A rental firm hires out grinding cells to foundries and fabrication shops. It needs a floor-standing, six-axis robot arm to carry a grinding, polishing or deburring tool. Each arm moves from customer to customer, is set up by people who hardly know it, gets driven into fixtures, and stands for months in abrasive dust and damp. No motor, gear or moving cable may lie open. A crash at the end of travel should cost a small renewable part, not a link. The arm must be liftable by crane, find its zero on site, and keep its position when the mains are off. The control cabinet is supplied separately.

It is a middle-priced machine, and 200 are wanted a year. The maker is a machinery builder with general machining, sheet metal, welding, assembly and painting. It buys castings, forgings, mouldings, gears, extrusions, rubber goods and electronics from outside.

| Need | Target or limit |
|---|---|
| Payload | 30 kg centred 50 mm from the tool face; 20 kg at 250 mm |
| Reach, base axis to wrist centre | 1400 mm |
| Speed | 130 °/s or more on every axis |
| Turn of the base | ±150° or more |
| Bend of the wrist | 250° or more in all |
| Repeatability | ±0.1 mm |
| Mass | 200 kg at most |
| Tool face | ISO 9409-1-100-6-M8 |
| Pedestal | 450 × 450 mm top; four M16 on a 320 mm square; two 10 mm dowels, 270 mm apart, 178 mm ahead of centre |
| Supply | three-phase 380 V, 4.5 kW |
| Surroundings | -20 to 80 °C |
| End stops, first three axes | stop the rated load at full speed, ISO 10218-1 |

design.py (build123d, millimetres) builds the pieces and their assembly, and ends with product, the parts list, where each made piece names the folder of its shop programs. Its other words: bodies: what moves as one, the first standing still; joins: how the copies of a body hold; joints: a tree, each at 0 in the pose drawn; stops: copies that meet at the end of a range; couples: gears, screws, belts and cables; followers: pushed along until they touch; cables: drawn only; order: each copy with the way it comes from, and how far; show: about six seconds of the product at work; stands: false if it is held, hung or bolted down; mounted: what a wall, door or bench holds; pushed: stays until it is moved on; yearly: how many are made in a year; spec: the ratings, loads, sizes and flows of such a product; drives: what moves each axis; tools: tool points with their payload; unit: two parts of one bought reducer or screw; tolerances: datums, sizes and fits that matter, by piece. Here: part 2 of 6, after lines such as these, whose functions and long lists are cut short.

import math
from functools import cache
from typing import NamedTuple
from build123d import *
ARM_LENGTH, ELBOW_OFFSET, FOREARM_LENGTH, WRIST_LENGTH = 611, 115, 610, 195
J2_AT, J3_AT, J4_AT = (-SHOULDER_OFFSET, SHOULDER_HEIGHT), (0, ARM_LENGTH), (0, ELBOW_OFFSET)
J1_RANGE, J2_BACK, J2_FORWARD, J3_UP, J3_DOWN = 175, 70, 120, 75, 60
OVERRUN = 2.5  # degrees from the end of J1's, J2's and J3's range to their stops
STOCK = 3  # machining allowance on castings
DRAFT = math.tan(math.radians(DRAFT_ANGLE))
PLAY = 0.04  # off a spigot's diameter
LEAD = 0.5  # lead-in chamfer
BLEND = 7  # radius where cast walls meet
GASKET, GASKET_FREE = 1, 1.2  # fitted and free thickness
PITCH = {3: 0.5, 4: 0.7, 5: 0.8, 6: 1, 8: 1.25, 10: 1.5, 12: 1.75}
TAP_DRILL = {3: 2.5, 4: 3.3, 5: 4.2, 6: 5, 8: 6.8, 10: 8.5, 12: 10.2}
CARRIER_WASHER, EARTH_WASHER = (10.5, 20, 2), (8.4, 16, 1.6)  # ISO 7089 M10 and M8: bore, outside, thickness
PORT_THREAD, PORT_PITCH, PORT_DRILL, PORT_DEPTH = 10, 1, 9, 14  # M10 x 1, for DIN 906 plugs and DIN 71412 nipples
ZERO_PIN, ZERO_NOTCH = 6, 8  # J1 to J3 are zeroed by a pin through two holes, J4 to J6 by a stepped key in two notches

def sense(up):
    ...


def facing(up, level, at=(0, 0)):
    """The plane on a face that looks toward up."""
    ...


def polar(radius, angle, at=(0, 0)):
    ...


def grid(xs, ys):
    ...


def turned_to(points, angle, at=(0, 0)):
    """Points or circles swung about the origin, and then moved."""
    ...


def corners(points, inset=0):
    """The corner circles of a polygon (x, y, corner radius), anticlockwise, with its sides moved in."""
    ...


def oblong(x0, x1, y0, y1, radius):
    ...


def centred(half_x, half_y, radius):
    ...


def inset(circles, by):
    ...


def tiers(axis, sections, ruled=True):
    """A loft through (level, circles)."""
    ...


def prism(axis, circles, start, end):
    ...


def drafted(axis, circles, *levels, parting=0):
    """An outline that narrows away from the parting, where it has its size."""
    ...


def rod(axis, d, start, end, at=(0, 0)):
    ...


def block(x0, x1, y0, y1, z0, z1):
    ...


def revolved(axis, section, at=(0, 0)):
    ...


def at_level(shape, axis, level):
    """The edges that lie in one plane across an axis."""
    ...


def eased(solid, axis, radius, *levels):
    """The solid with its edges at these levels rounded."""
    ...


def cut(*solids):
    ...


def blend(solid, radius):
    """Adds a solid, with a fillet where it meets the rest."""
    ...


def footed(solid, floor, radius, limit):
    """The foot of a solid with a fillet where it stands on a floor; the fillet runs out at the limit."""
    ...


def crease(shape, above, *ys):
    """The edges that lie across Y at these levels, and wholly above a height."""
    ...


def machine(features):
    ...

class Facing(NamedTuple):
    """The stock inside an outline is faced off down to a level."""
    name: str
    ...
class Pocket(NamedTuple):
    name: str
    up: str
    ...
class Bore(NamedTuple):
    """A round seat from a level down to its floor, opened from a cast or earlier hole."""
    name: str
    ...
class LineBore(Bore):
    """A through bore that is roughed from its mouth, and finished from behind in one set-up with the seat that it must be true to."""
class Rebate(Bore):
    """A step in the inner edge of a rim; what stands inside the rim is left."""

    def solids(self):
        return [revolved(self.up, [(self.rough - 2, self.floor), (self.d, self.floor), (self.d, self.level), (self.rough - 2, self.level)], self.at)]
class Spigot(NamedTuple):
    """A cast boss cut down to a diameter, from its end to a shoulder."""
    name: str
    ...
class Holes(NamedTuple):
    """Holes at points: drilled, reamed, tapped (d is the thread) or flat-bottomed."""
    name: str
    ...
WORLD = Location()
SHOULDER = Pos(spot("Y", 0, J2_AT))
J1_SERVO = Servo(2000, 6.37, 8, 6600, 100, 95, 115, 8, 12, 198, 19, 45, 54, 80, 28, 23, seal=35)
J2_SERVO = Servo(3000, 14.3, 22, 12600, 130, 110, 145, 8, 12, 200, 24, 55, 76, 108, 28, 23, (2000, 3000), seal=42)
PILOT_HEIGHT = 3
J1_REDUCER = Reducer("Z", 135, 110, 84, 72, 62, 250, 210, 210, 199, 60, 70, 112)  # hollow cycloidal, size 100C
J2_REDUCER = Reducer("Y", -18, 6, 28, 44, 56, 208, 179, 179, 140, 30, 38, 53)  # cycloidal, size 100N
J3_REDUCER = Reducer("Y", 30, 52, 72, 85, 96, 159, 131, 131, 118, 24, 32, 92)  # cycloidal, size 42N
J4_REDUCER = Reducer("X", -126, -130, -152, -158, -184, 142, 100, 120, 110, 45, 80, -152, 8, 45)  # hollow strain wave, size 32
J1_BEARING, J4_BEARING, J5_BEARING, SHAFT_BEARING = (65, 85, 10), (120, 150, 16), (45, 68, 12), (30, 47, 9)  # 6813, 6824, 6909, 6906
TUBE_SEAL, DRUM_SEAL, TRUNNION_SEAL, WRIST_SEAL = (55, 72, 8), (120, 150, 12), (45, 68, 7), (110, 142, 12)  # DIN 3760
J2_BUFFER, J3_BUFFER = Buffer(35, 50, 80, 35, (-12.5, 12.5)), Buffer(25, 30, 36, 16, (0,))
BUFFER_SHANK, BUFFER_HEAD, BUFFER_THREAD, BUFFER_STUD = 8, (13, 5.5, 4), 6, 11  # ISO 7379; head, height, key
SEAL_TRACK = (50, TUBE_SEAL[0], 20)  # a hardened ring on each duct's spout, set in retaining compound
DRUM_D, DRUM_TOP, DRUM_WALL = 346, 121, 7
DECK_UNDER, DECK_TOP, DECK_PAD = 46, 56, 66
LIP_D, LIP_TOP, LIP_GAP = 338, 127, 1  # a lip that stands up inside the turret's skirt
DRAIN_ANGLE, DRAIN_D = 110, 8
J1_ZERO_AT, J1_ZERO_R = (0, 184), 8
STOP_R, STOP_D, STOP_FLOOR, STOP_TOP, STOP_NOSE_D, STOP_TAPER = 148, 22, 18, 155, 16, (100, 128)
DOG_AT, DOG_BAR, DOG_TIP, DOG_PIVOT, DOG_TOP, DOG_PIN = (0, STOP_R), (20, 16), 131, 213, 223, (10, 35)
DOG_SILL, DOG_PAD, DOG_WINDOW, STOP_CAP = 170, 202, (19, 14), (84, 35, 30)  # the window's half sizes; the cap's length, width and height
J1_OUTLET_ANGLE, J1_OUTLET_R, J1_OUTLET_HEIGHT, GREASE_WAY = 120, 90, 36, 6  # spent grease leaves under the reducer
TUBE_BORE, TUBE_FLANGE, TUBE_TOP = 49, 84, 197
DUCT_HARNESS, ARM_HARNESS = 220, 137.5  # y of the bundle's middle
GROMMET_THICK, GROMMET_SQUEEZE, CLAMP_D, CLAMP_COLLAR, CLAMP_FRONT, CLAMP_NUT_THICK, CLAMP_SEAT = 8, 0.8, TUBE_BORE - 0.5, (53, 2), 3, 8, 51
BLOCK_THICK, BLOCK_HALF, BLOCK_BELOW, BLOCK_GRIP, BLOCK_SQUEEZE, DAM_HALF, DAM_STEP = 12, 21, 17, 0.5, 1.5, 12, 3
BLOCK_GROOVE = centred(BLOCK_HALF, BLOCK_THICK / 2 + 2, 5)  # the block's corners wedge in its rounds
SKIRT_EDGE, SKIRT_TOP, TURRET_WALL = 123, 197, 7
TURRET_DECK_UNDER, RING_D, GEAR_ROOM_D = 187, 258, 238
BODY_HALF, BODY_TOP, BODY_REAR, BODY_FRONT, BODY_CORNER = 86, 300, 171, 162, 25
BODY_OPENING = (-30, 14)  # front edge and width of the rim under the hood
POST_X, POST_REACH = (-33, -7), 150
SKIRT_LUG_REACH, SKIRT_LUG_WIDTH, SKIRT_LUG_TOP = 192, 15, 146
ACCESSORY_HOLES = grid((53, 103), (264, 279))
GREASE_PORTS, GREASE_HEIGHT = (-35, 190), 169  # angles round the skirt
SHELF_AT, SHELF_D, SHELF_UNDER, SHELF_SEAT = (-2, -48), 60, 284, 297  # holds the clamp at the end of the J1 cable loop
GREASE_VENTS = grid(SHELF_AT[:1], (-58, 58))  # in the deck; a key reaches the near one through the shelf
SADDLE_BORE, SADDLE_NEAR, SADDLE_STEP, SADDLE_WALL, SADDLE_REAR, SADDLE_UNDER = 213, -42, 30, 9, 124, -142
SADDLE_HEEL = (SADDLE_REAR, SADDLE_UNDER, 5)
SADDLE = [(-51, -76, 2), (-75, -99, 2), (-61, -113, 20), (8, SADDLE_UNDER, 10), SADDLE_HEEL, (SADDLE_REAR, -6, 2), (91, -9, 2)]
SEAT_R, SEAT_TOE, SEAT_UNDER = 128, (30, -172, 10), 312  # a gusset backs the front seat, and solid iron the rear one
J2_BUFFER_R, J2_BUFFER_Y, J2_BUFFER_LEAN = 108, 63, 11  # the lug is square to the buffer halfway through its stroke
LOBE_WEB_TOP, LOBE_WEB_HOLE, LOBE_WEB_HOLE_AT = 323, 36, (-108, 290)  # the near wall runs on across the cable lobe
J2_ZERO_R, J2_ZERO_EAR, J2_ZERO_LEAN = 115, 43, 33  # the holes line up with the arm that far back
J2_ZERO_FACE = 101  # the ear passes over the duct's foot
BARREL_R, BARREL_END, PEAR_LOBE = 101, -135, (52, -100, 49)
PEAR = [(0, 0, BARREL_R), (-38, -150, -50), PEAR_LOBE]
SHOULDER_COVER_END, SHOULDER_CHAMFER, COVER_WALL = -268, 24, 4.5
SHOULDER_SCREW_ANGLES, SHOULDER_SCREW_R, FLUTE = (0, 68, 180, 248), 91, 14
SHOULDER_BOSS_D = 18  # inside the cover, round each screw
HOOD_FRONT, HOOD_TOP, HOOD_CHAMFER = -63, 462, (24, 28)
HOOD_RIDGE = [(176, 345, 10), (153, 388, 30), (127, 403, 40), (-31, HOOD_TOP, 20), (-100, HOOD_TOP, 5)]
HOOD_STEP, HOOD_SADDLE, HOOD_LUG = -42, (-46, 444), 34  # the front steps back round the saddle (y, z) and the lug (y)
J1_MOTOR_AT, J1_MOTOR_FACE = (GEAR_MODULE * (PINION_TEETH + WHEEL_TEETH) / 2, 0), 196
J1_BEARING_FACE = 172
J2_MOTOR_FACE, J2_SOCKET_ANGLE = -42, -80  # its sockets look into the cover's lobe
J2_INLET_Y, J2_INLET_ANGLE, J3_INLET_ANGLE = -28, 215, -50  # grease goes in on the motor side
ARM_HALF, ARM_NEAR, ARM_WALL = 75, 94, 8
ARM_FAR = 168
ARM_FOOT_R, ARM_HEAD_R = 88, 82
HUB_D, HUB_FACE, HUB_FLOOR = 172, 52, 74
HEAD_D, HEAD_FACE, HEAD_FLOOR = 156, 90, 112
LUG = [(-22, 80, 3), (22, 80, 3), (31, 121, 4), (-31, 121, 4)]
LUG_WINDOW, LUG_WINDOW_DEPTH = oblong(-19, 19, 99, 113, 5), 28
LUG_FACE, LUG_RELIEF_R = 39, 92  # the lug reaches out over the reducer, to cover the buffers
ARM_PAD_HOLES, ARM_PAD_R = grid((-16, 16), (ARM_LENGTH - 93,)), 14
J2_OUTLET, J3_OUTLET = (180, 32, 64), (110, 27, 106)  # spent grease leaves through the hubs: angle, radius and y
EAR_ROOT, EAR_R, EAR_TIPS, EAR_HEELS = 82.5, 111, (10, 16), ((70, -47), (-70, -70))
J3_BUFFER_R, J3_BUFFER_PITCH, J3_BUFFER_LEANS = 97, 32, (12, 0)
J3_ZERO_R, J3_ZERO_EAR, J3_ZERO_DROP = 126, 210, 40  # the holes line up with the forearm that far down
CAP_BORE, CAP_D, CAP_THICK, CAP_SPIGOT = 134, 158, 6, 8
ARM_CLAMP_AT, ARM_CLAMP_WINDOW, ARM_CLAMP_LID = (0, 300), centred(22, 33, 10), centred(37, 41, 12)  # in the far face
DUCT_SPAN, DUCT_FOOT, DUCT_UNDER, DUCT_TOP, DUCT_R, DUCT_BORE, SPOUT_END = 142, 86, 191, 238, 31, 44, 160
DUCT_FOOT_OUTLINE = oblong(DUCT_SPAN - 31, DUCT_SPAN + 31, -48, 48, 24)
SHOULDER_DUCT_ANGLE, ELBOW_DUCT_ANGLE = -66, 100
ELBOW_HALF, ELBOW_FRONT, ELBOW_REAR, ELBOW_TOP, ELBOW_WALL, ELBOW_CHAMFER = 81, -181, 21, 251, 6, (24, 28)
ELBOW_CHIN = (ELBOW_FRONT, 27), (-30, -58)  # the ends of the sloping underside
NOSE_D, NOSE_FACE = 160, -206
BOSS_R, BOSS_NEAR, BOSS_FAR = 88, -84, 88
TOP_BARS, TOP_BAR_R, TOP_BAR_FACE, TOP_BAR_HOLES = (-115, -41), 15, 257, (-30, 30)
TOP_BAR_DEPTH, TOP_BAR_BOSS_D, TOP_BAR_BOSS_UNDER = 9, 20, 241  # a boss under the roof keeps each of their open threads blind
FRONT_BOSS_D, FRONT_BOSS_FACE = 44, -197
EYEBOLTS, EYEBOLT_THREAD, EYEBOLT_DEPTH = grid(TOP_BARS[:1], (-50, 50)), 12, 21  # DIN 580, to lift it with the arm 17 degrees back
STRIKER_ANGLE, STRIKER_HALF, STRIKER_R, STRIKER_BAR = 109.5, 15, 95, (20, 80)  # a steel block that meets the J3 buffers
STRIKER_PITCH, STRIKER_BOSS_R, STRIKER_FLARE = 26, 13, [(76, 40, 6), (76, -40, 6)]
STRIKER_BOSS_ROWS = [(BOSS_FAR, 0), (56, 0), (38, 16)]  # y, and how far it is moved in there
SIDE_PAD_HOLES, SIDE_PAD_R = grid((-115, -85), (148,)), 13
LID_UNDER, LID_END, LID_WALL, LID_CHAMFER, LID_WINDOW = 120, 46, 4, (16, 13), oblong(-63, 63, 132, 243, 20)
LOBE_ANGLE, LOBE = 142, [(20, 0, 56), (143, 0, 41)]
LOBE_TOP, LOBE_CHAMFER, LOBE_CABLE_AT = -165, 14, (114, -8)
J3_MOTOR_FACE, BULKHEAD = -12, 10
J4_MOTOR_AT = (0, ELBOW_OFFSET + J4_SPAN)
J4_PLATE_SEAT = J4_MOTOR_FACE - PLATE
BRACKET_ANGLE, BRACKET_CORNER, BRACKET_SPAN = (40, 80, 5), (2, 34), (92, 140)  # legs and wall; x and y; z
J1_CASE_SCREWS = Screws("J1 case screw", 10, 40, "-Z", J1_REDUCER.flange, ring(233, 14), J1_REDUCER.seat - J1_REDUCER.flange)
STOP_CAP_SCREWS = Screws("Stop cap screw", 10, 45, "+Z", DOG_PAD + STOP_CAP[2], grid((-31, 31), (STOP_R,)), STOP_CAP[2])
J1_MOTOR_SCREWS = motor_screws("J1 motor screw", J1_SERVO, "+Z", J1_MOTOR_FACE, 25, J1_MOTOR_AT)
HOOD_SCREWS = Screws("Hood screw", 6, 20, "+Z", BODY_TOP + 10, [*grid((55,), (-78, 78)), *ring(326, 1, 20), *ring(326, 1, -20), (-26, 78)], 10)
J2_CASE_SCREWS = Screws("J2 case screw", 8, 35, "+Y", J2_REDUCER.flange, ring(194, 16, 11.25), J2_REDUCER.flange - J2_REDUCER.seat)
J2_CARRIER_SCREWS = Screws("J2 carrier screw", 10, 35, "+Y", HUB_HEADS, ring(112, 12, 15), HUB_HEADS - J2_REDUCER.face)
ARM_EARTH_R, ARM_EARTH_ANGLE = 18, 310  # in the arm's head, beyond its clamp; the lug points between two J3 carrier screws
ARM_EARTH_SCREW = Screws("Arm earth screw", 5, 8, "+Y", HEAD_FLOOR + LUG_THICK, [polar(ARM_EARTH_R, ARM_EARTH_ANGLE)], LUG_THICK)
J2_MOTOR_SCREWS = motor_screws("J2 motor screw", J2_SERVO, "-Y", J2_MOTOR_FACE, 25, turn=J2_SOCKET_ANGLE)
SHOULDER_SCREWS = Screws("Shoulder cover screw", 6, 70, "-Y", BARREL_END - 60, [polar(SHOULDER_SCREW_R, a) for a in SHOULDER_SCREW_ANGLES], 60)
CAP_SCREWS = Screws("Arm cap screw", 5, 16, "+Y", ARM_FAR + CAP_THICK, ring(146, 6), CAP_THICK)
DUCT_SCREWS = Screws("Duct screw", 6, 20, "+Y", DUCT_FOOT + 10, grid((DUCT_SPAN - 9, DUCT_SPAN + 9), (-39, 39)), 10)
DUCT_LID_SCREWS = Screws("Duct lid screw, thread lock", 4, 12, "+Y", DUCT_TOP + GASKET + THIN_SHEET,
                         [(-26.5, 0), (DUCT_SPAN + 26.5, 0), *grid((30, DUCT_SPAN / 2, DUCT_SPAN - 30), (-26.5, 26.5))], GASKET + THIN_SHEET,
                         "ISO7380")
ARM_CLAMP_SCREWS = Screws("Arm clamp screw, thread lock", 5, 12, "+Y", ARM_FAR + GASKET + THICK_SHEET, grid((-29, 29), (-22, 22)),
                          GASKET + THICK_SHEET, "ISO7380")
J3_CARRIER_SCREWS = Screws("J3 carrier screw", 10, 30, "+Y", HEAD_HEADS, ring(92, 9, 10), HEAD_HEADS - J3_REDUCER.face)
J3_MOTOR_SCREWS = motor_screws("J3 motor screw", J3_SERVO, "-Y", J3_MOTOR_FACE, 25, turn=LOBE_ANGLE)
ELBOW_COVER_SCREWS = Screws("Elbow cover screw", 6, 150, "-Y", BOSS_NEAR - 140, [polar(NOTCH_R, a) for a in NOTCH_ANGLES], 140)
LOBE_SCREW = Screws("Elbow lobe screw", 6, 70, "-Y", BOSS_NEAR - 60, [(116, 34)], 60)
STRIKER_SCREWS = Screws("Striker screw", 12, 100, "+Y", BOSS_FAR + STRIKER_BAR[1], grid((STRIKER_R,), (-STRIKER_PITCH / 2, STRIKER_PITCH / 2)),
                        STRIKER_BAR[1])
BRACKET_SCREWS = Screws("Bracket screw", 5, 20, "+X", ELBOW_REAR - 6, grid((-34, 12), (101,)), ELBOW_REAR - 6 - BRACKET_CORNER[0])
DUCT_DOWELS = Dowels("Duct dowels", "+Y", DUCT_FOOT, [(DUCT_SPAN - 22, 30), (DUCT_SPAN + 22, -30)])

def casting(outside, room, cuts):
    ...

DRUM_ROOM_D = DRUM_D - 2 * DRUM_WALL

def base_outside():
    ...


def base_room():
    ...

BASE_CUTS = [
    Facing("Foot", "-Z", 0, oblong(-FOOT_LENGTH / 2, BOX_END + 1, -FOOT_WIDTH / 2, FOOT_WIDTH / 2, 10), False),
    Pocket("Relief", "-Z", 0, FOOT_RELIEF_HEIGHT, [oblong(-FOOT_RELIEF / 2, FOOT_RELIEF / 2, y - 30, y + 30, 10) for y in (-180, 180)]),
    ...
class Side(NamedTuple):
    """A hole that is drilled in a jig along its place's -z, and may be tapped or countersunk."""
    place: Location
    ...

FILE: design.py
def port(place, length):
    return Side(place, PORT_DRILL, length, PORT_THREAD, PORT_DEPTH, PORT_PITCH)


def buffer_hole(place, depth=BUFFER_STUD + 2):
    return Side(place, TAP_DRILL[BUFFER_THREAD], depth + 2, BUFFER_THREAD, depth, PITCH[BUFFER_THREAD])


def round_z(angle, radius, z):
    """The place on a drum about Z, looking outward."""
    return Rot(0, 0, angle) * facing("+X", radius, (0, z)).location


def round_y(angle, radius, y):
    return Rot(0, -angle, 0) * facing("+X", radius, (y, 0)).location


def drum_r(z):
    return DRUM_D / 2 + (DRUM_TOP - z) * DRAFT


DRAIN_HEIGHT = DECK_TOP + DRAIN_D / 2 + 0.5
BASE_PORTS = [port(round_z(J1_OUTLET_ANGLE, drum_r(J1_OUTLET_HEIGHT), J1_OUTLET_HEIGHT), round(drum_r(J1_OUTLET_HEIGHT)) - J1_OUTLET_R)]
DRAIN = Side(round_z(DRAIN_ANGLE, drum_r(DRAIN_HEIGHT), DRAIN_HEIGHT), DRAIN_D, 18)


def make_base():
    return casting(base_outside(), base_room(), [*BASE_CUTS, *BASE_PORTS, DRAIN])


def upright(face, start, end):
    return Solid.extrude(Pos(0, 0, start) * face.face(), (0, 0, end - start))


def body_plan(by=0):
    """The turret's body from above: straight sides, and ends that are arcs about J1."""
    with BuildSketch() as sketch:
        with BuildLine():
            half = BODY_HALF - by
            rear, front = (math.sqrt((r - by) ** 2 - half ** 2) for r in (BODY_REAR, BODY_FRONT))
            ThreePointArc((rear, -half), (BODY_REAR - by, 0), (rear, half))
            Line((rear, half), (-front, half))
            ThreePointArc((-front, half), (by - BODY_FRONT, 0), (-front, -half))
            Line((-front, -half), (rear, -half))
        make_face()
        fillet(sketch.vertices(), BODY_CORNER - by)
    return sketch.sketch


SHOULDER_PEAR = turned_to(PEAR, 0, J2_AT)
SHOULDER_DUCT_PAD = turned_to(DUCT_FOOT_OUTLINE, SHOULDER_DUCT_ANGLE, J2_AT)
SHOULDER_DUCT_AT, ELBOW_DUCT_AT = polar(DUCT_SPAN, SHOULDER_DUCT_ANGLE, J2_AT), polar(DUCT_SPAN, ELBOW_DUCT_ANGLE)
HOOD_SEAT = -36  # where the stock for the face under the hood begins
LUG_FLARE = math.degrees(math.atan2(LUG[2][0] - LUG[1][0], LUG[2][1] - LUG[1][1]))
LUG_SIDE = turned_to(LUG[1:2], LUG_FLARE)[0][0] - (ARM_NEAR + 1) * DRAFT  # how far its side passes from the axis
J2_STOPS = [J2_BUFFER.stop(90 - way * (end + OVERRUN + LUG_FLARE), way, J2_BUFFER_R, J2_BUFFER_LEAN, 0, LUG_SIDE)
            for way, end in ((1, J2_BACK), (-1, J2_FORWARD))]
J2_BUFFERS = [SHOULDER * stop.seat(J2_BUFFER_R, J2_BUFFER_Y) for stop in J2_STOPS]


def saddle():
    back, forward = J2_STOPS
    rear = (SADDLE_REAR - back.corner(0)[0]) / math.cos(math.radians(back.angle))
    seats = [(*forward.corner(70), 2), (*forward.corner(SEAT_R), 2), SEAT_TOE, SADDLE_HEEL, (*back.corner(rear), 2), (*back.corner(70), 2)]
    start, end = J2_REDUCER.seat + STOCK, DUCT_FOOT + STOCK
    with BuildPart() as part:
        add(drafted("Y", turned_to(corners(SADDLE), 0, J2_AT), SADDLE_NEAR, 0, SADDLE_STEP))
        add(drafted("Y", turned_to(corners(seats), 0, J2_AT), 0, end))
        cut(drafted("Y", [(*J2_AT, SADDLE_BORE / 2 + (end - start) * DRAFT)], start, end + 1, parting=end))
    return part.part


@cache
def turret_outside():
    crown = DRUM_D / 2 * DRAFT
    with BuildPart() as skirt:
        add(revolved("Z", [(0, SKIRT_EDGE - STOCK), (DRUM_D, SKIRT_EDGE - STOCK), (DRUM_D, SKIRT_TOP), (0, SKIRT_TOP + crown)]))
        fillet(at_level(skirt.part, "Z", SKIRT_TOP), 10)
    post = eased(drafted("Y", oblong(*POST_X, SKIRT_TOP - 14, BODY_TOP - 1, 6), -BODY_HALF + 2, -POST_REACH, parting=-BODY_HALF), "Y", 4, -POST_REACH)
    floor = Pos(0, 0, -0.1) * revolved("Z", [(0, SKIRT_EDGE), (2 * DRUM_D, SKIRT_EDGE), (2 * DRUM_D, SKIRT_TOP - crown), (0, SKIRT_TOP + crown)])
    dome = revolved("Z", [(0, SKIRT_TOP - 4), (DRUM_D - 10, SKIRT_TOP - 4), (DRUM_D - 44, SKIRT_TOP + 13), (0, SKIRT_TOP + 13)])
    with BuildPart() as box:
        roof = [(-180, SKIRT_TOP - 28, 2), (180, SKIRT_TOP - 28, 2), (180, BODY_TOP + STOCK + 1, 2), (HOOD_SEAT, BODY_TOP + STOCK + 1, 2),
                (HOOD_SEAT - 8, BODY_TOP - 1, 4), (-180, BODY_TOP - 1, 2)]
        add(tiers("Y", [(y, corners(roof, abs(y) * DRAFT)) for y in (-90, 0, 90)]))
        add(upright(body_plan(), SKIRT_TOP - 24, BODY_TOP + 10), mode=Mode.INTERSECT)
        blend(post, 2.5)
    with BuildPart() as body:
        add(skirt.part)
        add(box.part)
        for solid in (upright(body_plan(), SKIRT_TOP - 24, BODY_TOP), post):
            add(footed(solid, floor, BLEND, dome))
        add(rod("Z", RING_D, J1_REDUCER.seat - STOCK, SKIRT_EDGE))
        add(drafted("Y", SHOULDER_PEAR, BARREL_END - STOCK, 0, 3))
        add(eased(drafted("Y", [(*J2_AT, J2_REDUCER.outside / 2 + 0.5)], J2_REDUCER.rear, 0, J2_REDUCER.seat + STOCK), "Y", 2, J2_REDUCER.rear))
        add(saddle())
        add(drafted("Y", turned_to([(96, 0, 12), (J2_ZERO_R, 0, 8)], J2_ZERO_EAR - J2_ZERO_LEAN, J2_AT), J2_REDUCER.rear, 0, J2_REDUCER.seat + STOCK))
        half = SKIRT_LUG_WIDTH / 2
        add(eased(drafted("Y", oblong(-SKIRT_LUG_REACH, -DRUM_D / 2 + 4, SKIRT_EDGE + 1, SKIRT_LUG_TOP, 3), -half, 0, half), "Y", 1.5, -half, half))
        add(drafted("Y", oblong(-J1_ZERO_R, J1_ZERO_R, SKIRT_EDGE + 1, SKIRT_EDGE + 15, 3), DRUM_D / 2 - 3, J1_ZERO_AT[1] + J1_ZERO_R,
                    parting=DRUM_D / 2))
        add(drafted("Y", inset(SHOULDER_DUCT_PAD, -2), 0, DUCT_FOOT + STOCK))
        half, end = STOP_CAP[0] / 2 + 2, STOP_R + STOP_CAP[1] / 2 + 1
        add(drafted("Y", oblong(-half, half, TURRET_DECK_UNDER - 6, DOG_PAD + STOCK + 1, 4), BODY_HALF - 2, end, parting=BODY_HALF))
    return body.part

@cache
def turret_gear_room():
    under, boss, ring_top = TURRET_DECK_UNDER, J1_BEARING_FACE - STOCK, J1_REDUCER.rear + 2
    rough, start = J1_REDUCER.pilot - 2 * STOCK, J1_REDUCER.seat - STOCK - 1
    with BuildPart() as room:
        add(revolved("Z", [(0, start), (rough, start), (rough, ring_top), (GEAR_ROOM_D, ring_top + 10), (GEAR_ROOM_D, under, 5),
                           (J1_BEARING[1] + 18, under, 4), (J1_BEARING[1] + 16, boss), (56, boss), (56, SKIRT_TOP + 8), (0, SKIRT_TOP + 8)]))
        add(revolved("Z", [(RING_D, start), (DRUM_ROOM_D, start), (DRUM_ROOM_D, under, 5), (RING_D, under, 5)]))
        cut(*[rod("Z", 22, J1_BEARING_FACE + 1, under + 1, p) for p in J1_MOTOR_SCREWS.points])
        for angle in GREASE_PORTS:
            cut(prism("Z", turned_to([(GEAR_ROOM_D / 2 + 9.5, 0, 9), (DRUM_D / 2, 0, 9)], angle), GREASE_HEIGHT - 9, under + 1))
        cut(block(-STOP_CAP[0] / 2, STOP_CAP[0] / 2, GEAR_ROOM_D / 2 + 1, DRUM_D / 2, DOG_SILL, under + 1))
    return room.part


@cache
def turret_room():
    front, rim = BODY_OPENING
    floor = J2_MOTOR_FACE - STOCK
    with BuildPart() as lobe:
        add(drafted("Y", inset(SHOULDER_PEAR, TURRET_WALL), BARREL_END - STOCK - 1, -TURRET_WALL))
        cut(rod("Y", 2 * BARREL_R - 4, floor, 0, J2_AT), rod("Y", SADDLE_BORE + 2 * SADDLE_WALL, J2_REDUCER.rear - 8, 0, J2_AT))
        cut(*[rod("Y", 14, BARREL_END - STOCK - 2, BARREL_END + 22, p) for p in SHOULDER_SCREWS.moved(at=J2_AT).points])
        cut(block(-280, 0, -BODY_HALF - 3, SADDLE_WALL - BODY_HALF, SKIRT_TOP, LOBE_WEB_TOP))
        add(rod("Y", LOBE_WEB_HOLE, -BODY_HALF - 4, SADDLE_WALL + 1 - BODY_HALF, LOBE_WEB_HOLE_AT))
    with BuildPart() as hollow:
        near, far, rear = SADDLE_NEAR + SADDLE_WALL, DUCT_FOOT - SADDLE_WALL, J2_AT[0] + SADDLE_REAR - SADDLE_WALL - 1
        add(eased(prism("Y", oblong(-145, rear, BODY_TOP - 22, BODY_TOP + 50, 10), near, far), "Y", 5, near, far))
        cut(rod("Y", SADDLE_BORE + 2 * SADDLE_WALL, near - 1, far + 1, J2_AT))
        cut(block(-145, rear + 1, SADDLE_STEP - SADDLE_WALL, far + 1, SEAT_UNDER, BODY_TOP + 51))
    with BuildPart() as room:
        add(eased(upright(body_plan(TURRET_WALL), J1_MOTOR_FACE + 2, BODY_TOP - 9), "Z", 4, J1_MOTOR_FACE + 2))
        cut(upright(body_plan(), BODY_TOP - 16, BODY_TOP) & block(front - 14, 200, -100, 100, 0, 400))
        add(upright(body_plan(rim), BODY_TOP - 20, BODY_TOP + STOCK + 2) & block(front, 200, -100, 100, 0, 400))
        cut(rod("Z", SHELF_D, SHELF_UNDER, BODY_TOP - 1, SHELF_AT))
        cut(prism("X", corners([(-BODY_HALF, 240, 2), (rim + 4 - BODY_HALF, 275, 6), (rim + 4 - BODY_HALF, BODY_TOP, 2), (-BODY_HALF, BODY_TOP, 2)]),
                  -88, front))
        add([rod("Z", TUBE_BORE - 2 * STOCK, SHELF_UNDER - 1, BODY_TOP, SHELF_AT), hollow.part])
        cut(prism("Y", inset(SHOULDER_DUCT_PAD, -1), DUCT_FOOT - 18, DUCT_FOOT))
        add(rod("Y", DUCT_BORE + 2, -20, DUCT_FOOT - 18, SHOULDER_DUCT_AT))
        cut(*[rod("Y", 16, -BODY_HALF, -BODY_HALF + 16, p) for p in ACCESSORY_HOLES])
        add(lobe.part)
    return room.part


@cache
def turret_grease_room():
    rough = J2_REDUCER.pilot - 2 * STOCK
    return revolved("Y", [(0, J2_MOTOR_FACE + 12), (118, J2_MOTOR_FACE + 12), (126, J2_REDUCER.rear - 2), (rough, J2_REDUCER.rear - 2),
                          (rough, J2_REDUCER.seat + STOCK + 1), (0, J2_REDUCER.seat + STOCK + 1)], J2_AT)


def motor_seat(servo, up, face, at=(0, 0), stock=STOCK):
    return Bore("Motor seat", up, face + sense(up) * stock, face, servo.circle + 2 * servo.screw + 6, 0, at)


J1_SEAL_FACE = J1_BEARING_FACE + J1_BEARING[2]
TURRET_CUTS = [
    Facing("Reducer ring", "-Z", J1_REDUCER.seat, [(0, 0, RING_D / 2)]),
    Spigot("Skirt edge", "-Z", SKIRT_EDGE - STOCK - 1, SKIRT_EDGE, DRUM_ROOM_D - 2, DRUM_D),
    Rebate("Skirt rebate", "-Z", SKIRT_EDGE, LIP_TOP + 2 * LIP_GAP, LIP_D + 2 * LIP_GAP, DRUM_ROOM_D),
    Holes("J1 zero hole", "-Z", SKIRT_EDGE + 1, [J1_ZERO_AT], ZERO_PIN, 15, "ream"),
    Bore("J1 reducer pilot", "-Z", J1_REDUCER.seat, J1_REDUCER.rear + 1, J1_REDUCER.pilot, J1_REDUCER.pilot - 2 * STOCK, lead=1),
    Bore("Bearing boss", "-Z", J1_BEARING_FACE - STOCK, J1_BEARING_FACE, J1_BEARING[1] + 20, 56),
    # The bearing is pressed on the centre gear beforehand; its outer ring stands still under the mesh's load, and slides into this seat
    Bore("Centre gear bearing seat", "-Z", J1_BEARING_FACE, J1_SEAL_FACE, J1_BEARING[1], 56, lead=LEAD),
    Bore("Tube seal seat", "-Z", J1_SEAL_FACE, J1_SEAL_FACE + 1 + TUBE_SEAL[2], TUBE_SEAL[1], 56, lead=LEAD),
    Bore("Tube hole", "-Z", J1_SEAL_FACE + 1 + TUBE_SEAL[2], SKIRT_TOP + 3, 60, 56),
    J1_CASE_SCREWS.tapped(),
    Facing("Hood seat", "+Z", BODY_TOP, oblong(HOOD_STEP + 1, BODY_REAR, -BODY_HALF - 24, BODY_HALF + 24, 25)),
    Bore("Clamp seat", "+Z", BODY_TOP, SHELF_SEAT, CLAMP_COLLAR[0] + 0.5, TUBE_BORE - 2 * STOCK, SHELF_AT),
    Bore("Clamp bore", "+Z", SHELF_SEAT, SHELF_UNDER - 1, TUBE_BORE, TUBE_BORE - 2 * STOCK, SHELF_AT, LEAD),
    Pocket("Stop cap seat", "+Z", DOG_PAD + STOCK + 1, DOG_PAD, [turned_to(oblong(-56, 56, -20, 24, 10), 0, DOG_AT)]),
    Pocket("Dog window", "+Z", DOG_PAD, DOG_SILL - 1, [turned_to(centred(*DOG_WINDOW, 5), 0, DOG_AT)]), STOP_CAP_SCREWS.tapped(),
    motor_seat(J1_SERVO, "+Z", J1_MOTOR_FACE, J1_MOTOR_AT, 2),
    Bore("J1 motor pilot", "+Z", J1_MOTOR_FACE, J1_MOTOR_FACE - PILOT_HEIGHT - 1, J1_SERVO.pilot, 0, J1_MOTOR_AT, LEAD),
    Bore("Pinion hole", "+Z", J1_MOTOR_FACE - PILOT_HEIGHT - 1, TURRET_DECK_UNDER - 1, 50, 0, J1_MOTOR_AT),
    J1_MOTOR_SCREWS.tapped(), HOOD_SCREWS.tapped(),
    Pocket("Duct pad", "+Y", DUCT_FOOT + STOCK, DUCT_FOOT, [inset(SHOULDER_DUCT_PAD, -3)]),
    Bore("J2 reducer face", "+Y", J2_REDUCER.seat + STOCK, J2_REDUCER.seat, J2_REDUCER.outside + 2, J2_REDUCER.pilot - 2 * STOCK, J2_AT),
    Bore("J2 reducer pilot", "+Y", J2_REDUCER.seat, J2_REDUCER.rear - 1, J2_REDUCER.pilot, J2_REDUCER.pilot - 2 * STOCK, J2_AT, 1),
    Bore("Duct hole", "+Y", DUCT_FOOT, DUCT_FOOT - 20, DUCT_BORE, 0, SHOULDER_DUCT_AT, 1),
    J2_CASE_SCREWS.moved(at=J2_AT).tapped(), DUCT_SCREWS.moved(SHOULDER_DUCT_ANGLE, J2_AT).tapped(),
    DUCT_DOWELS.moved(SHOULDER_DUCT_ANGLE, J2_AT).seat(),
    Holes("J2 zero hole", "+Y", J2_REDUCER.seat + STOCK, [polar(J2_ZERO_R, J2_ZERO_EAR - J2_ZERO_LEAN, J2_AT)], ZERO_PIN, 12, "ream"),
    Facing("Barrel rim", "-Y", BARREL_END, inset(SHOULDER_PEAR, 3)),
    motor_seat(J2_SERVO, "-Y", J2_MOTOR_FACE, J2_AT),
    LineBore("J2 motor pilot", "-Y", J2_MOTOR_FACE, J2_MOTOR_FACE + 13, J2_SERVO.pilot, 0, J2_AT, LEAD),
    J2_MOTOR_SCREWS.moved(at=J2_AT).tapped(), SHOULDER_SCREWS.moved(at=J2_AT).tapped(),
    Holes("Accessory holes", "-Y", -BODY_HALF, ACCESSORY_HOLES, 6, 10, "tap"),
]
TURRET_PORTS = [*(port(round_z(angle, DRUM_D / 2, GREASE_HEIGHT), (DRUM_D - GEAR_ROOM_D) / 2 + 2) for angle in GREASE_PORTS),
                port(SHOULDER * round_y(J2_INLET_ANGLE, BARREL_R - 0.5, J2_INLET_Y), 41),
                *(port(facing("+Z", J1_MOTOR_FACE + 2, point).location, PORT_DEPTH + 3) for point in GREASE_VENTS)]
TURRET_SIDES = TURRET_PORTS + [buffer_hole(place) for place in J2_BUFFER.screws(J2_BUFFERS)]


def make_turret():
    with BuildPart() as part:
        add(turret_outside())
        cut(turret_gear_room(), turret_room(), turret_grease_room())
        machine(TURRET_CUTS + TURRET_SIDES)
    return part.part


HOOD_RIM = BODY_TOP + GASKET


def hood_form(by, under):
    """The hood's skin, moved in by a wall."""
    side = [(HOOD_RIDGE[-1][0], under - 20, 3), (HOOD_RIDGE[0][0], under - 20, 3), *HOOD_RIDGE]
    wide, high = HOOD_CHAMFER
    shoulder, edge = BODY_HALF - wide - by * 0.4, BODY_HALF + 4
    rows = [(0, 0), (shoulder, 0), (edge, (edge - shoulder) * high / wide - 1)]
    lowered = lambda y, drop: corners([(x, z - drop * (z > under), r) for x, z, r in side], by + min(y, shoulder) * DRAFT)
    with BuildPart() as form:
        add(tiers("Y", [(way * y, lowered(y, drop)) for way, part in ((-1, rows[:0:-1]), (1, rows)) for y, drop in part]))
        add(upright(body_plan(by), under, HOOD_TOP + 10), mode=Mode.INTERSECT)
        barrel = [(J2_AT[0], z, HOOD_FRONT - J2_AT[0] + by) for z in (0, J2_AT[1])]
        cut(tiers("Y", [(y, inset(barrel, -abs(y) * DRAFT)) for y in (-95, 0, 95)]))
        for y in (shoulder, BODY_HALF - by):
            fillet(crease(form.part, HOOD_RIDGE[0][1] - 10, -y, y), 10 - by)
        for start, top in (HOOD_SADDLE, (HOOD_LUG, 520)):
            cut(prism("Y", oblong(-200, HOOD_STEP + by, 200, top + by, 4 + by), start - by, 95))
    return form.part


def flutes(width, floor, top):
    """Screw recesses up the hood's sides; those at the rear corners are open to the rear too."""
    def outline(x, y):
        circles = [(x, y, width / 2), *[(x + 40, y, width / 2)] * (x > BODY_REAR - BODY_CORNER), (x, y + math.copysign(40, y), width / 2 + 1)]
        return circles[::-1] if y < 0 else circles
    return [prism("Z", outline(*point), floor, top) for point in HOOD_SCREWS.points]


@cache
def hood_outside():
    with BuildPart() as body:
        add(hood_form(0, HOOD_RIM - STOCK))
        cut(*flutes(FLUTE, HOOD_SCREWS.level, HOOD_TOP))
    return body.part


@cache
def hood_room():
    with BuildPart() as room:
        add(hood_form(COVER_WALL, HOOD_RIM - STOCK - 1))
        cut(*flutes(FLUTE + 2 * COVER_WALL, HOOD_RIM - 2 * STOCK, HOOD_TOP))
        cut(block(-100, BODY_OPENING[0], -100, 100, 0, HOOD_RIM + 6))
    return room.part


HOOD_CUTS = [Facing("Rim", "-Z", HOOD_RIM, oblong(HOOD_FRONT, BODY_REAR, -BODY_HALF, BODY_HALF, 3)), HOOD_SCREWS.clear_from_behind()]


def make_hood():
    return casting(hood_outside(), hood_room(), HOOD_CUTS)


SHOULDER_RIM = BARREL_END - GASKET


def pear_cup(by, rim):
    crest, end = SHOULDER_COVER_END + SHOULDER_CHAMFER + by * 0.4, SHOULDER_COVER_END + by
    taper = lambda y: by + 1.5 + (SHOULDER_RIM - y) * DRAFT
    cup = tiers("Y", [(rim, inset(PEAR, taper(rim))), (crest, inset(PEAR, taper(crest))), (end, inset(PEAR, taper(crest) + crest - end))])
    return eased(cup, "Y", 9 - by, crest, end)


def notches(angles, radius, width, floor, end, flare=0):
    """Radial screw recesses in a cover's edge."""
    return [tiers("Y", [(y, turned_to([(radius, 0, width / 2 + k), (radius + 30, 0, width / 2 + k)], a))
                        for y, k in ((floor, 0), (end, flare * abs(end - floor)))]) for a in angles]


@cache
def shoulder_cover_outside():
    with BuildPart() as body:
        add(pear_cup(0, SHOULDER_RIM + STOCK))
        cut(*notches(SHOULDER_SCREW_ANGLES, SHOULDER_SCREW_R, FLUTE - 2, SHOULDER_SCREWS.level, SHOULDER_COVER_END - 1, DRAFT))
    return body.part


@cache
def shoulder_cover_room():
    with BuildPart() as room:
        add(pear_cup(COVER_WALL, SHOULDER_RIM + STOCK + 1))
        cut(*notches(SHOULDER_SCREW_ANGLES, SHOULDER_SCREW_R, SHOULDER_BOSS_D, SHOULDER_RIM + 2 * STOCK, SHOULDER_COVER_END, DRAFT))
    return room.part


SHOULDER_COVER_CUTS = [Facing("Rim", "+Y", SHOULDER_RIM, inset(PEAR, 1)), SHOULDER_SCREWS.clear_from_behind()]


def make_shoulder_cover():
    return casting(shoulder_cover_outside(), shoulder_cover_room(), SHOULDER_COVER_CUTS)


ARM_PARTING = (ARM_NEAR + ARM_FAR) / 2
WAIST = 160  # radius of the hollows between the arm's sides and its ends
ARM_OUTLINE = [(0, 0, ARM_FOOT_R), (ARM_HALF + WAIST, 90, -WAIST), (ARM_HALF + WAIST, ARM_LENGTH - 70, -WAIST), (*J3_AT, ARM_HEAD_R),
               (-ARM_HALF - WAIST, ARM_LENGTH - 70, -WAIST), (-ARM_HALF - WAIST, 90, -WAIST)]


J3_STOPS = [J3_BUFFER.stop(STRIKER_ANGLE - way * (STRIKER_HALF + end + OVERRUN), way, J3_BUFFER_R, lean, ARM_PARTING)
            for way, end, lean in zip((1, -1), (J3_UP, J3_DOWN), J3_BUFFER_LEANS)]
J3_BUFFERS = [Pos(0, 0, ARM_LENGTH) * stop.seat(J3_BUFFER_R, ARM_PARTING + side * J3_BUFFER_PITCH / 2) for stop in J3_STOPS for side in (-1, 1)]
J3_ZERO_HOLE = polar(J3_ZERO_R, J3_ZERO_EAR, J3_AT)


def ear(stop, tip, heel):
    outline = [(*heel, 2), (*stop.corner(EAR_R, tip), 4), (*stop.corner(EAR_R), 2), (*stop.corner(EAR_ROOT), 3),
               (*polar(ARM_HEAD_R - 2, stop.angle), 2), (*polar(60, stop.angle), 2)]
    return turned_to(corners(outline[::stop.way]), 0, J3_AT)


def pad(holes, radius, root, face):
    return eased(tiers("Y", [(y, [(*p, radius + k) for p in holes]) for y, k in ((root, 3), (face, -1))]), "Y", 2, face)


@cache
def arm_outside():
    with BuildPart() as lug:
        add(eased(drafted("Y", corners(LUG), LUG_FACE, ARM_NEAR + 1, parting=ARM_NEAR + 1), "Y", 1.5, LUG_FACE))
        cut(drafted("Y", [(0, 0, LUG_RELIEF_R)], LUG_FACE - 1, HUB_FACE + 1, parting=LUG_FACE - 1))
    with BuildPart() as body:
        add(eased(drafted("Y", ARM_OUTLINE, ARM_NEAR, ARM_PARTING, ARM_FAR - 2, parting=ARM_PARTING), "Y", 7, ARM_NEAR, ARM_FAR - 2))
        blend(lug.part, 5)
        blend(pad(ARM_PAD_HOLES, ARM_PAD_R, ARM_NEAR + 1, HEAD_FACE), 4)
        add(drafted("Y", [(0, 0, HUB_D / 2 + 1)], HUB_FACE - STOCK, ARM_NEAR + 12, parting=ARM_PARTING))
        add(drafted("Y", [(*J3_AT, HEAD_D / 2)], HEAD_FACE - STOCK, ARM_NEAR + 12, parting=ARM_PARTING))
        add([drafted("Y", [(*at, CAP_D / 2 + 1.5)], ARM_FAR - 14, ARM_FAR + STOCK, parting=ARM_PARTING) for at in ((0, 0), J3_AT)])
        add(drafted("Y", turned_to(inset(ARM_CLAMP_LID, -1.5), 0, ARM_CLAMP_AT), ARM_FAR - 4, ARM_FAR + STOCK, parting=ARM_FAR - 4))
        for outline in map(ear, J3_STOPS, EAR_TIPS, EAR_HEELS):
            add(drafted("Y", outline, ARM_NEAR + 0.5, ARM_PARTING, ARM_FAR - 2.5, parting=ARM_PARTING))
        for outline, face in ((turned_to([(70, 0, 16), (J2_ZERO_R, 0, 8)], J2_ZERO_EAR), J2_ZERO_FACE),
                              ([(J3_ZERO_HOLE[0] + 14, J3_ZERO_HOLE[1] + 4, 8), (*J3_ZERO_HOLE, 7)], ARM_NEAR + 0.5)):
            add(drafted("Y", outline, face, ARM_PARTING, ARM_PARTING + 2, parting=ARM_PARTING))
    return body.part


ARM_CLAMP_CORE = turned_to(inset(ARM_CLAMP_WINDOW, STOCK), 0, ARM_CLAMP_AT)


@cache
def arm_room():
    near, far, rough = ARM_NEAR + ARM_WALL, ARM_FAR - 2 - ARM_WALL, CAP_BORE - 2 * STOCK
    with BuildPart() as room:
        add(eased(prism("Y", inset(ARM_OUTLINE, ARM_WALL), near, far), "Y", 5, near, far))
        add(eased(rod("Y", HUB_D - 22, HUB_FLOOR + 2, near + 6), "Y", 5, HUB_FLOOR + 2))
        cut(rod("Y", HEAD_D - 4, near - 1, HEAD_FLOOR + 2, J3_AT))
        cut(prism("Y", [(*p, 10) for p in ARM_PAD_HOLES], near - 1, near + 7))
        for at in ((0, 0), J3_AT):
            cut(rod("Y", CAP_D + 4, ARM_FAR - 17, far + 1, at))
            add(rod("Y", rough, ARM_FAR - 18, ARM_FAR + STOCK + 1, at))
        dam, floor = (ARM_CLAMP_AT[1] - DAM_HALF, ARM_CLAMP_AT[1] + DAM_HALF), ARM_HARNESS - BLOCK_BELOW
        cut(prism("Z", oblong(-BLOCK_HALF - 6, BLOCK_HALF + 6, floor - 6, ARM_FAR, 5), *dam))
        add(block(DAM_STEP - BLOCK_HALF, BLOCK_HALF - DAM_STEP, floor + DAM_STEP, far, *dam))
        add(prism("Y", ARM_CLAMP_CORE, far - 1, ARM_FAR + STOCK + 1))
    return room.part


ARM_CUTS = [
    Facing("Shoulder hub", "-Y", HUB_FACE, [(0, 0, HUB_D / 2)], False),
    Facing("Elbow hub", "-Y", HEAD_FACE, [(*J3_AT, HEAD_D / 2 - 2)], False),
    Bore("J2 carrier seat", "-Y", HUB_FACE, J2_REDUCER.face, J2_REDUCER.output, lead=1),
    Bore("J3 carrier seat", "-Y", HEAD_FACE, J3_REDUCER.face, J3_REDUCER.output, 0, J3_AT, 1),
    *(feature for (angle, radius, y), face, at in ((J2_OUTLET, J2_REDUCER.face, (0, 0)), (J3_OUTLET, J3_REDUCER.face, J3_AT)) for feature in (
        Bore("Grease recess", "-Y", face, face + 2, 2 * radius + 16, 0, at),
        Holes("Grease way", "-Y", face + 2, [polar(radius, angle, at)], GREASE_WAY, y - face - 2))),
    *(Holes("Zero hole", "-Y", face, [point], ZERO_PIN, ARM_PARTING + 3.5 - face, "ream")
      for face, point in ((J2_ZERO_FACE, polar(J2_ZERO_R, J2_ZERO_EAR)), (ARM_NEAR + 0.5, J3_ZERO_HOLE))),
    Pocket("Striker window", "-Y", LUG_FACE, LUG_FACE + LUG_WINDOW_DEPTH, [LUG_WINDOW]),
    J2_CARRIER_SCREWS.clear_from_behind(20), J3_CARRIER_SCREWS.moved(at=J3_AT).clear_from_behind(18),
    Holes("Pad holes", "-Y", HEAD_FACE, ARM_PAD_HOLES, 8, 12, "tap"),
    *(feature for at in ((0, 0), J3_AT) for feature in (
        Facing("Cap seat", "+Y", ARM_FAR, [(*at, CAP_D / 2)]),
        Bore("Cap bore", "+Y", ARM_FAR, ARM_FAR - 18, CAP_BORE, CAP_BORE - 2 * STOCK, at, 1), CAP_SCREWS.moved(at=at).tapped())),
    *(Holes("Washer seats", "+Y", screws.level, screws.points, CARRIER_WASHER[1] + 1, CARRIER_WASHER[2], "flat", 0.5)
      for screws in (J2_CARRIER_SCREWS, J3_CARRIER_SCREWS.moved(at=J3_AT))),
    Pocket("Earth seat", "+Y", HEAD_FLOOR + 2, HEAD_FLOOR, [turned_to([(ARM_EARTH_R, 0, 6), (52, 0, 6)], ARM_EARTH_ANGLE, J3_AT)]),
    ARM_EARTH_SCREW.moved(at=J3_AT).tapped(),
    Facing("Clamp pad", "+Y", ARM_FAR, turned_to(ARM_CLAMP_LID, 0, ARM_CLAMP_AT), False), ARM_CLAMP_SCREWS.moved(at=ARM_CLAMP_AT).tapped(10),
    Pocket("Clamp window", "+Y", ARM_FAR, ARM_FAR - ARM_WALL - 3, [turned_to(ARM_CLAMP_WINDOW, 0, ARM_CLAMP_AT)]),
    Pocket("Block groove", "+Y", ARM_FAR - ARM_WALL - 3, ARM_HARNESS - BLOCK_BELOW, [turned_to(BLOCK_GROOVE, 0, ARM_CLAMP_AT)]),
]


ARM_PORTS = [port(place * round_y(angle, outside, y), outside - radius)
             for place, (angle, radius, y), outside in ((WORLD, J2_OUTLET, HUB_D / 2 - 0.5), (Pos(0, 0, ARM_LENGTH), J3_OUTLET, ARM_HEAD_R - 0.5))]
ARM_SIDES = ARM_PORTS + [buffer_hole(place, 2 * BUFFER_STUD) for place in J3_BUFFER.screws(J3_BUFFERS)]  # tapped right through the ears


def make_upper_arm():
    return casting(arm_outside(), arm_room(), ARM_CUTS + ARM_SIDES)


DUCT_OUTLINE = [(0, 0, DUCT_R), (DUCT_SPAN, 0, DUCT_R)]


@cache
def duct_outside():
    """Cast on its side: faces across the axis lean toward the parting."""
    at, foot = (DUCT_SPAN, 0), DUCT_SCREWS.level
    with BuildPart() as body:
        add(tiers("Y", [(DUCT_UNDER, inset(DUCT_OUTLINE, 24)), (DUCT_UNDER + 12, DUCT_OUTLINE), (DUCT_TOP + STOCK, DUCT_OUTLINE)]))
        add(rod("Y", 2 * DUCT_R - 3, foot - 1, DUCT_UNDER + 14, at))
        add(rod("Y", 2 * DUCT_R - 2, SPOUT_END, DUCT_UNDER + 14))
        add(tiers("Y", [(DUCT_FOOT - STOCK, DUCT_FOOT_OUTLINE), (foot + 1.5, DUCT_FOOT_OUTLINE), (foot + 3, inset(DUCT_FOOT_OUTLINE, 22))]))
    return body.part


@cache
def duct_room():
    with BuildPart() as room:
        add(tiers("Y", [(DUCT_UNDER + 6, inset(DUCT_OUTLINE, 24)), (DUCT_UNDER + 14, inset(DUCT_OUTLINE, 8.5)),
                        (DUCT_TOP + STOCK + 1, inset(DUCT_OUTLINE, 8.5))]))
        add(rod("Y", DUCT_BORE, DUCT_FOOT - STOCK - 1, DUCT_UNDER + 16, (DUCT_SPAN, 0)))
        add(rod("Y", DUCT_BORE - 4, SPOUT_END - 1, DUCT_UNDER + 16))
        x, half = DUCT_SPAN / 2, BLOCK_HALF - DAM_STEP
        cut(block(x - DAM_HALF, x + DAM_HALF, DUCT_UNDER, DUCT_TOP + 2 * STOCK, -DUCT_R, DUCT_R))
        add(block(x - DAM_HALF, x + DAM_HALF, DUCT_HARNESS - BLOCK_BELOW + DAM_STEP, DUCT_TOP + STOCK + 1, -half, half))
    return room.part


SPOUT_SHOULDER = SPOUT_END + SEAL_TRACK[2] + 1
DUCT_CUTS = [
    Facing("Rim", "+Y", DUCT_TOP, DUCT_OUTLINE), DUCT_LID_SCREWS.tapped(), DUCT_SCREWS.sunk(3)._replace(d=13),
    Pocket("Block groove", "+Y", DUCT_TOP, DUCT_HARNESS - BLOCK_BELOW, [turned_to(BLOCK_GROOVE, 90, (DUCT_SPAN / 2, 0))]),
    Facing("Foot", "-Y", DUCT_FOOT, DUCT_FOOT_OUTLINE, False),
    Spigot("Seal track seat", "-Y", SPOUT_END, SPOUT_SHOULDER, SEAL_TRACK[0] - PLAY, 2 * DUCT_R - 2, lead=LEAD), DUCT_SCREWS.clear_from_behind(),
    Bore("Spout", "-Y", SPOUT_END, DUCT_UNDER + 15, DUCT_BORE, DUCT_BORE - 4, lead=1.5),
    DUCT_DOWELS.mate()._replace(depth=6.5),
]


def make_duct():
    return casting(duct_outside(), duct_room(), DUCT_CUTS)

def elbow_form(by):
    """The elbow's box, moved in by a wall."""
    wide, high = ELBOW_CHAMFER
    half, shoulder = ELBOW_HALF - by, ELBOW_HALF - wide - by * 0.4
    side = lambda top, y: corners([(*ELBOW_CHIN[0], 14), (*ELBOW_CHIN[1], 14), (ELBOW_REAR - 1, -20, 14), (ELBOW_REAR - 1, top, 12),
                                   (ELBOW_FRONT, top, 16)], by + y * DRAFT)
    rows = [(half, ELBOW_TOP - (half - shoulder) * high / wide), (shoulder, ELBOW_TOP)]
    box = tiers("Y", [*((-y, side(top, y)) for y, top in rows), (0, side(ELBOW_TOP, 0)), *((y, side(top, y)) for y, top in rows[::-1])])
    box = eased(box, "Y", max(6 - by, 2), -half, half)
    return box if by else box.fillet(8, crease(box, ELBOW_TOP - 20, -shoulder, shoulder))


LID_OUTLINE = corners([(1 - ELBOW_HALF, LID_UNDER, 8), (ELBOW_HALF - 1, LID_UNDER, 8), (ELBOW_HALF - 1, ELBOW_TOP - ELBOW_CHAMFER[1] - 1, 12),
                       (ELBOW_HALF - ELBOW_CHAMFER[0] - 1, ELBOW_TOP - 2, 12),
                       (ELBOW_CHAMFER[0] + 1 - ELBOW_HALF, ELBOW_TOP - 2, 12), (1 - ELBOW_HALF, ELBOW_TOP - ELBOW_CHAMFER[1] - 1, 12)])
ELBOW_LOBE = turned_to(LOBE, LOBE_ANGLE)
ELBOW_DUCT_PAD = turned_to(DUCT_FOOT_OUTLINE, ELBOW_DUCT_ANGLE)
ELBOW_CABLE_AT = turned_to([LOBE_CABLE_AT], LOBE_ANGLE)[0]
BULKHEAD_REAR = J4_REDUCER.seat + BULKHEAD
J3_ZERO_AT, J3_ZERO_FACE = polar(J3_ZERO_R, J3_ZERO_EAR - J3_ZERO_DROP), BOSS_FAR - 0.5
J4_BEARING_FACE = NOSE_FACE + DRUM_SEAL[2]
J4_BEARING_FLOOR, J4_BEARING_CORE = J4_BEARING_FACE + J4_BEARING[2], J4_BEARING[1] - 2 * STOCK
STRIKER_SEAT = turned_to(oblong(BOSS_R - 6, STRIKER_R + STRIKER_BAR[0] / 2, -28, 28, 6), STRIKER_ANGLE)
STRIKER_BOSS = [*((*p, STRIKER_BOSS_R) for p in STRIKER_SCREWS.points), *STRIKER_FLARE]


@cache
def elbow_outside():
    with BuildPart() as body:
        add(elbow_form(0))
        blend(pad(SIDE_PAD_HOLES, SIDE_PAD_R, 1 - ELBOW_HALF, BOSS_NEAR - STOCK), 3)
        blend(rod("X", NOSE_D, NOSE_FACE - STOCK, ELBOW_FRONT + 14, J4_AT), 3)
        blend(drafted("Y", [(0, 0, BOSS_R)], BOSS_NEAR - STOCK, 0, BOSS_FAR + STOCK), 3)
        add(tiers("X", [(ELBOW_REAR - 14, inset(LID_OUTLINE, 0.5)), (ELBOW_REAR + STOCK, inset(LID_OUTLINE, 0.5))]))
        add(drafted("Y", ELBOW_LOBE, BOSS_NEAR - STOCK, 4 - ELBOW_HALF, parting=-ELBOW_HALF + 4))
        add(drafted("Y", inset(ELBOW_DUCT_PAD, -0.3), ELBOW_HALF - 4, DUCT_FOOT + STOCK, parting=ELBOW_HALF - 4))
        add(drafted("Y", STRIKER_SEAT, ELBOW_HALF - 4, BOSS_FAR + STOCK, parting=ELBOW_HALF - 4))
        add(drafted("Y", [(*J3_ZERO_AT, 12)], ELBOW_HALF - 4, J3_ZERO_FACE, parting=ELBOW_HALF - 4))
        add(eased(revolved("X", [(0, FRONT_BOSS_FACE - 0.5), (FRONT_BOSS_D - 2, FRONT_BOSS_FACE), (FRONT_BOSS_D, ELBOW_FRONT + 4),
                                 (0, ELBOW_FRONT + 4)], J4_MOTOR_AT), "X", 4, FRONT_BOSS_FACE))
        reach = ELBOW_HALF - TOP_BAR_R - 6
        for x in TOP_BARS:
            bar = tiers("Z", [(z, [(x, -reach, TOP_BAR_R + k), (x, 0, TOP_BAR_R + k + 1.5), (x, reach, TOP_BAR_R + k), (x, 0, TOP_BAR_R + k + 1.5)])
                              for z, k in ((ELBOW_TOP - 26, 1), (TOP_BAR_FACE + 4, -2))])
            blend(bar & drafted("Y", oblong(x - 30, x + 30, ELBOW_TOP - 40, TOP_BAR_FACE + STOCK, 5), -ELBOW_HALF, 0, ELBOW_HALF), 3)
    return body.part


@cache
def elbow_room():
    seat = J4_PLATE_SEAT + 2
    with BuildPart() as room:
        add(elbow_form(ELBOW_WALL))
        add(prism("Y", inset(ELBOW_LOBE, 8), BOSS_NEAR + 5, 10 - ELBOW_HALF))
        cut(rod("Y", 2 * BOSS_R - 2, -90, 90))
        cut(*[rod("Z", TOP_BAR_BOSS_D, TOP_BAR_BOSS_UNDER, TOP_BAR_FACE, p) for p in grid(TOP_BARS, TOP_BAR_HOLES)])
        add([prism("Z", oblong(x - 7, x + 7, *span, 5), ELBOW_TOP - 36, TOP_BAR_FACE - 5) for x in TOP_BARS
             for span in ((-68, -39), (-21, 21), (39, 68)) if x != EYEBOLTS[0][0] or 0 > span[0] * span[1]])
        cut(*[rod("Z", 24, TOP_BAR_FACE - EYEBOLT_DEPTH - 9, TOP_BAR_FACE, p) for p in EYEBOLTS])
        cut(block(BULKHEAD_REAR - ELBOW_WALL - 1, BULKHEAD_REAR, -90, 90, -90, 260),
            rod("X", NOSE_D - 6, J4_REDUCER.seat - STOCK, BULKHEAD_REAR, J4_AT))
        cut(block(ELBOW_REAR - 16, 40, -90, 90, LID_UNDER - 2, 260))
        cut(*[block(seat - 16, seat, y, y + 50, J4_MOTOR_AT[1] - 33, J4_MOTOR_AT[1] + 21) for y in (-90, 40)])
        cut(*[rod("Y", 16, DUCT_FOOT - 18, DUCT_FOOT, p)
              for p in (*turned_to(DUCT_SCREWS.points + DUCT_DOWELS.points, ELBOW_DUCT_ANGLE), J3_ZERO_AT)])
        cut(*[rod("Y", 16, BOSS_NEAR, BOSS_NEAR + 18, p) for p in SIDE_PAD_HOLES + LOBE_SCREW.moved(LOBE_ANGLE).points])
        cut(tiers("Y", [(y, turned_to(STRIKER_BOSS, STRIKER_ANGLE, polar(-by, STRIKER_ANGLE))) for y, by in STRIKER_BOSS_ROWS]))
        cut(*[rod("X", 16, BRACKET_CORNER[0], ELBOW_REAR, p) for p in BRACKET_SCREWS.points])
        add(prism("X", LID_WINDOW, ELBOW_REAR - 20, ELBOW_REAR + STOCK + 1))
        add(rod("X", J4_REDUCER.outside - 4, NOSE_FACE - STOCK - 1, J4_REDUCER.seat - STOCK - 4, J4_AT))
        add(rod("X", J4_BEARING_CORE, NOSE_FACE - STOCK - 1, J4_BEARING_FLOOR - STOCK, J4_AT))
        add(rod("X", J4_REDUCER.pilot - 2 * STOCK, J4_REDUCER.seat - 10, BULKHEAD_REAR + 5, J4_AT))
    return room.part


@cache
def elbow_boss_rooms():
    """The motor's room on the near side, and the reducer's on the far side."""
    floor, seat, rough = J3_MOTOR_FACE - STOCK, J3_REDUCER.seat + STOCK, J3_REDUCER.pilot - 2 * STOCK
    with BuildPart() as near:
        add(eased(drafted("Y", [(0, 0, BOSS_R - ELBOW_WALL - 0.5)], BOSS_NEAR - STOCK - 1, floor), "Y", 5, floor))
        cut(*[rod("Y", 14, BOSS_NEAR - STOCK - 2, BOSS_NEAR + 18, p) for p in ELBOW_COVER_SCREWS.moved(LOBE_ANGLE).points])
    with BuildPart() as far:
        add(revolved("Y", [(0, J3_MOTOR_FACE + 10), (2 * BOSS_R - 20, J3_MOTOR_FACE + 10, 3), (2 * BOSS_R - 20, J3_REDUCER.rear + 2, 3),
                           (rough, J3_REDUCER.rear + 5), (rough, seat),
                           (J3_REDUCER.outside - 4, seat), (J3_REDUCER.outside - 4, BOSS_FAR + STOCK + 1), (0, BOSS_FAR + STOCK + 1)]))
        cut(*[rod("Y", 18, J3_MOTOR_FACE, J3_MOTOR_FACE + 22, p) for p in J3_MOTOR_SCREWS.points])
    return near.part, far.part
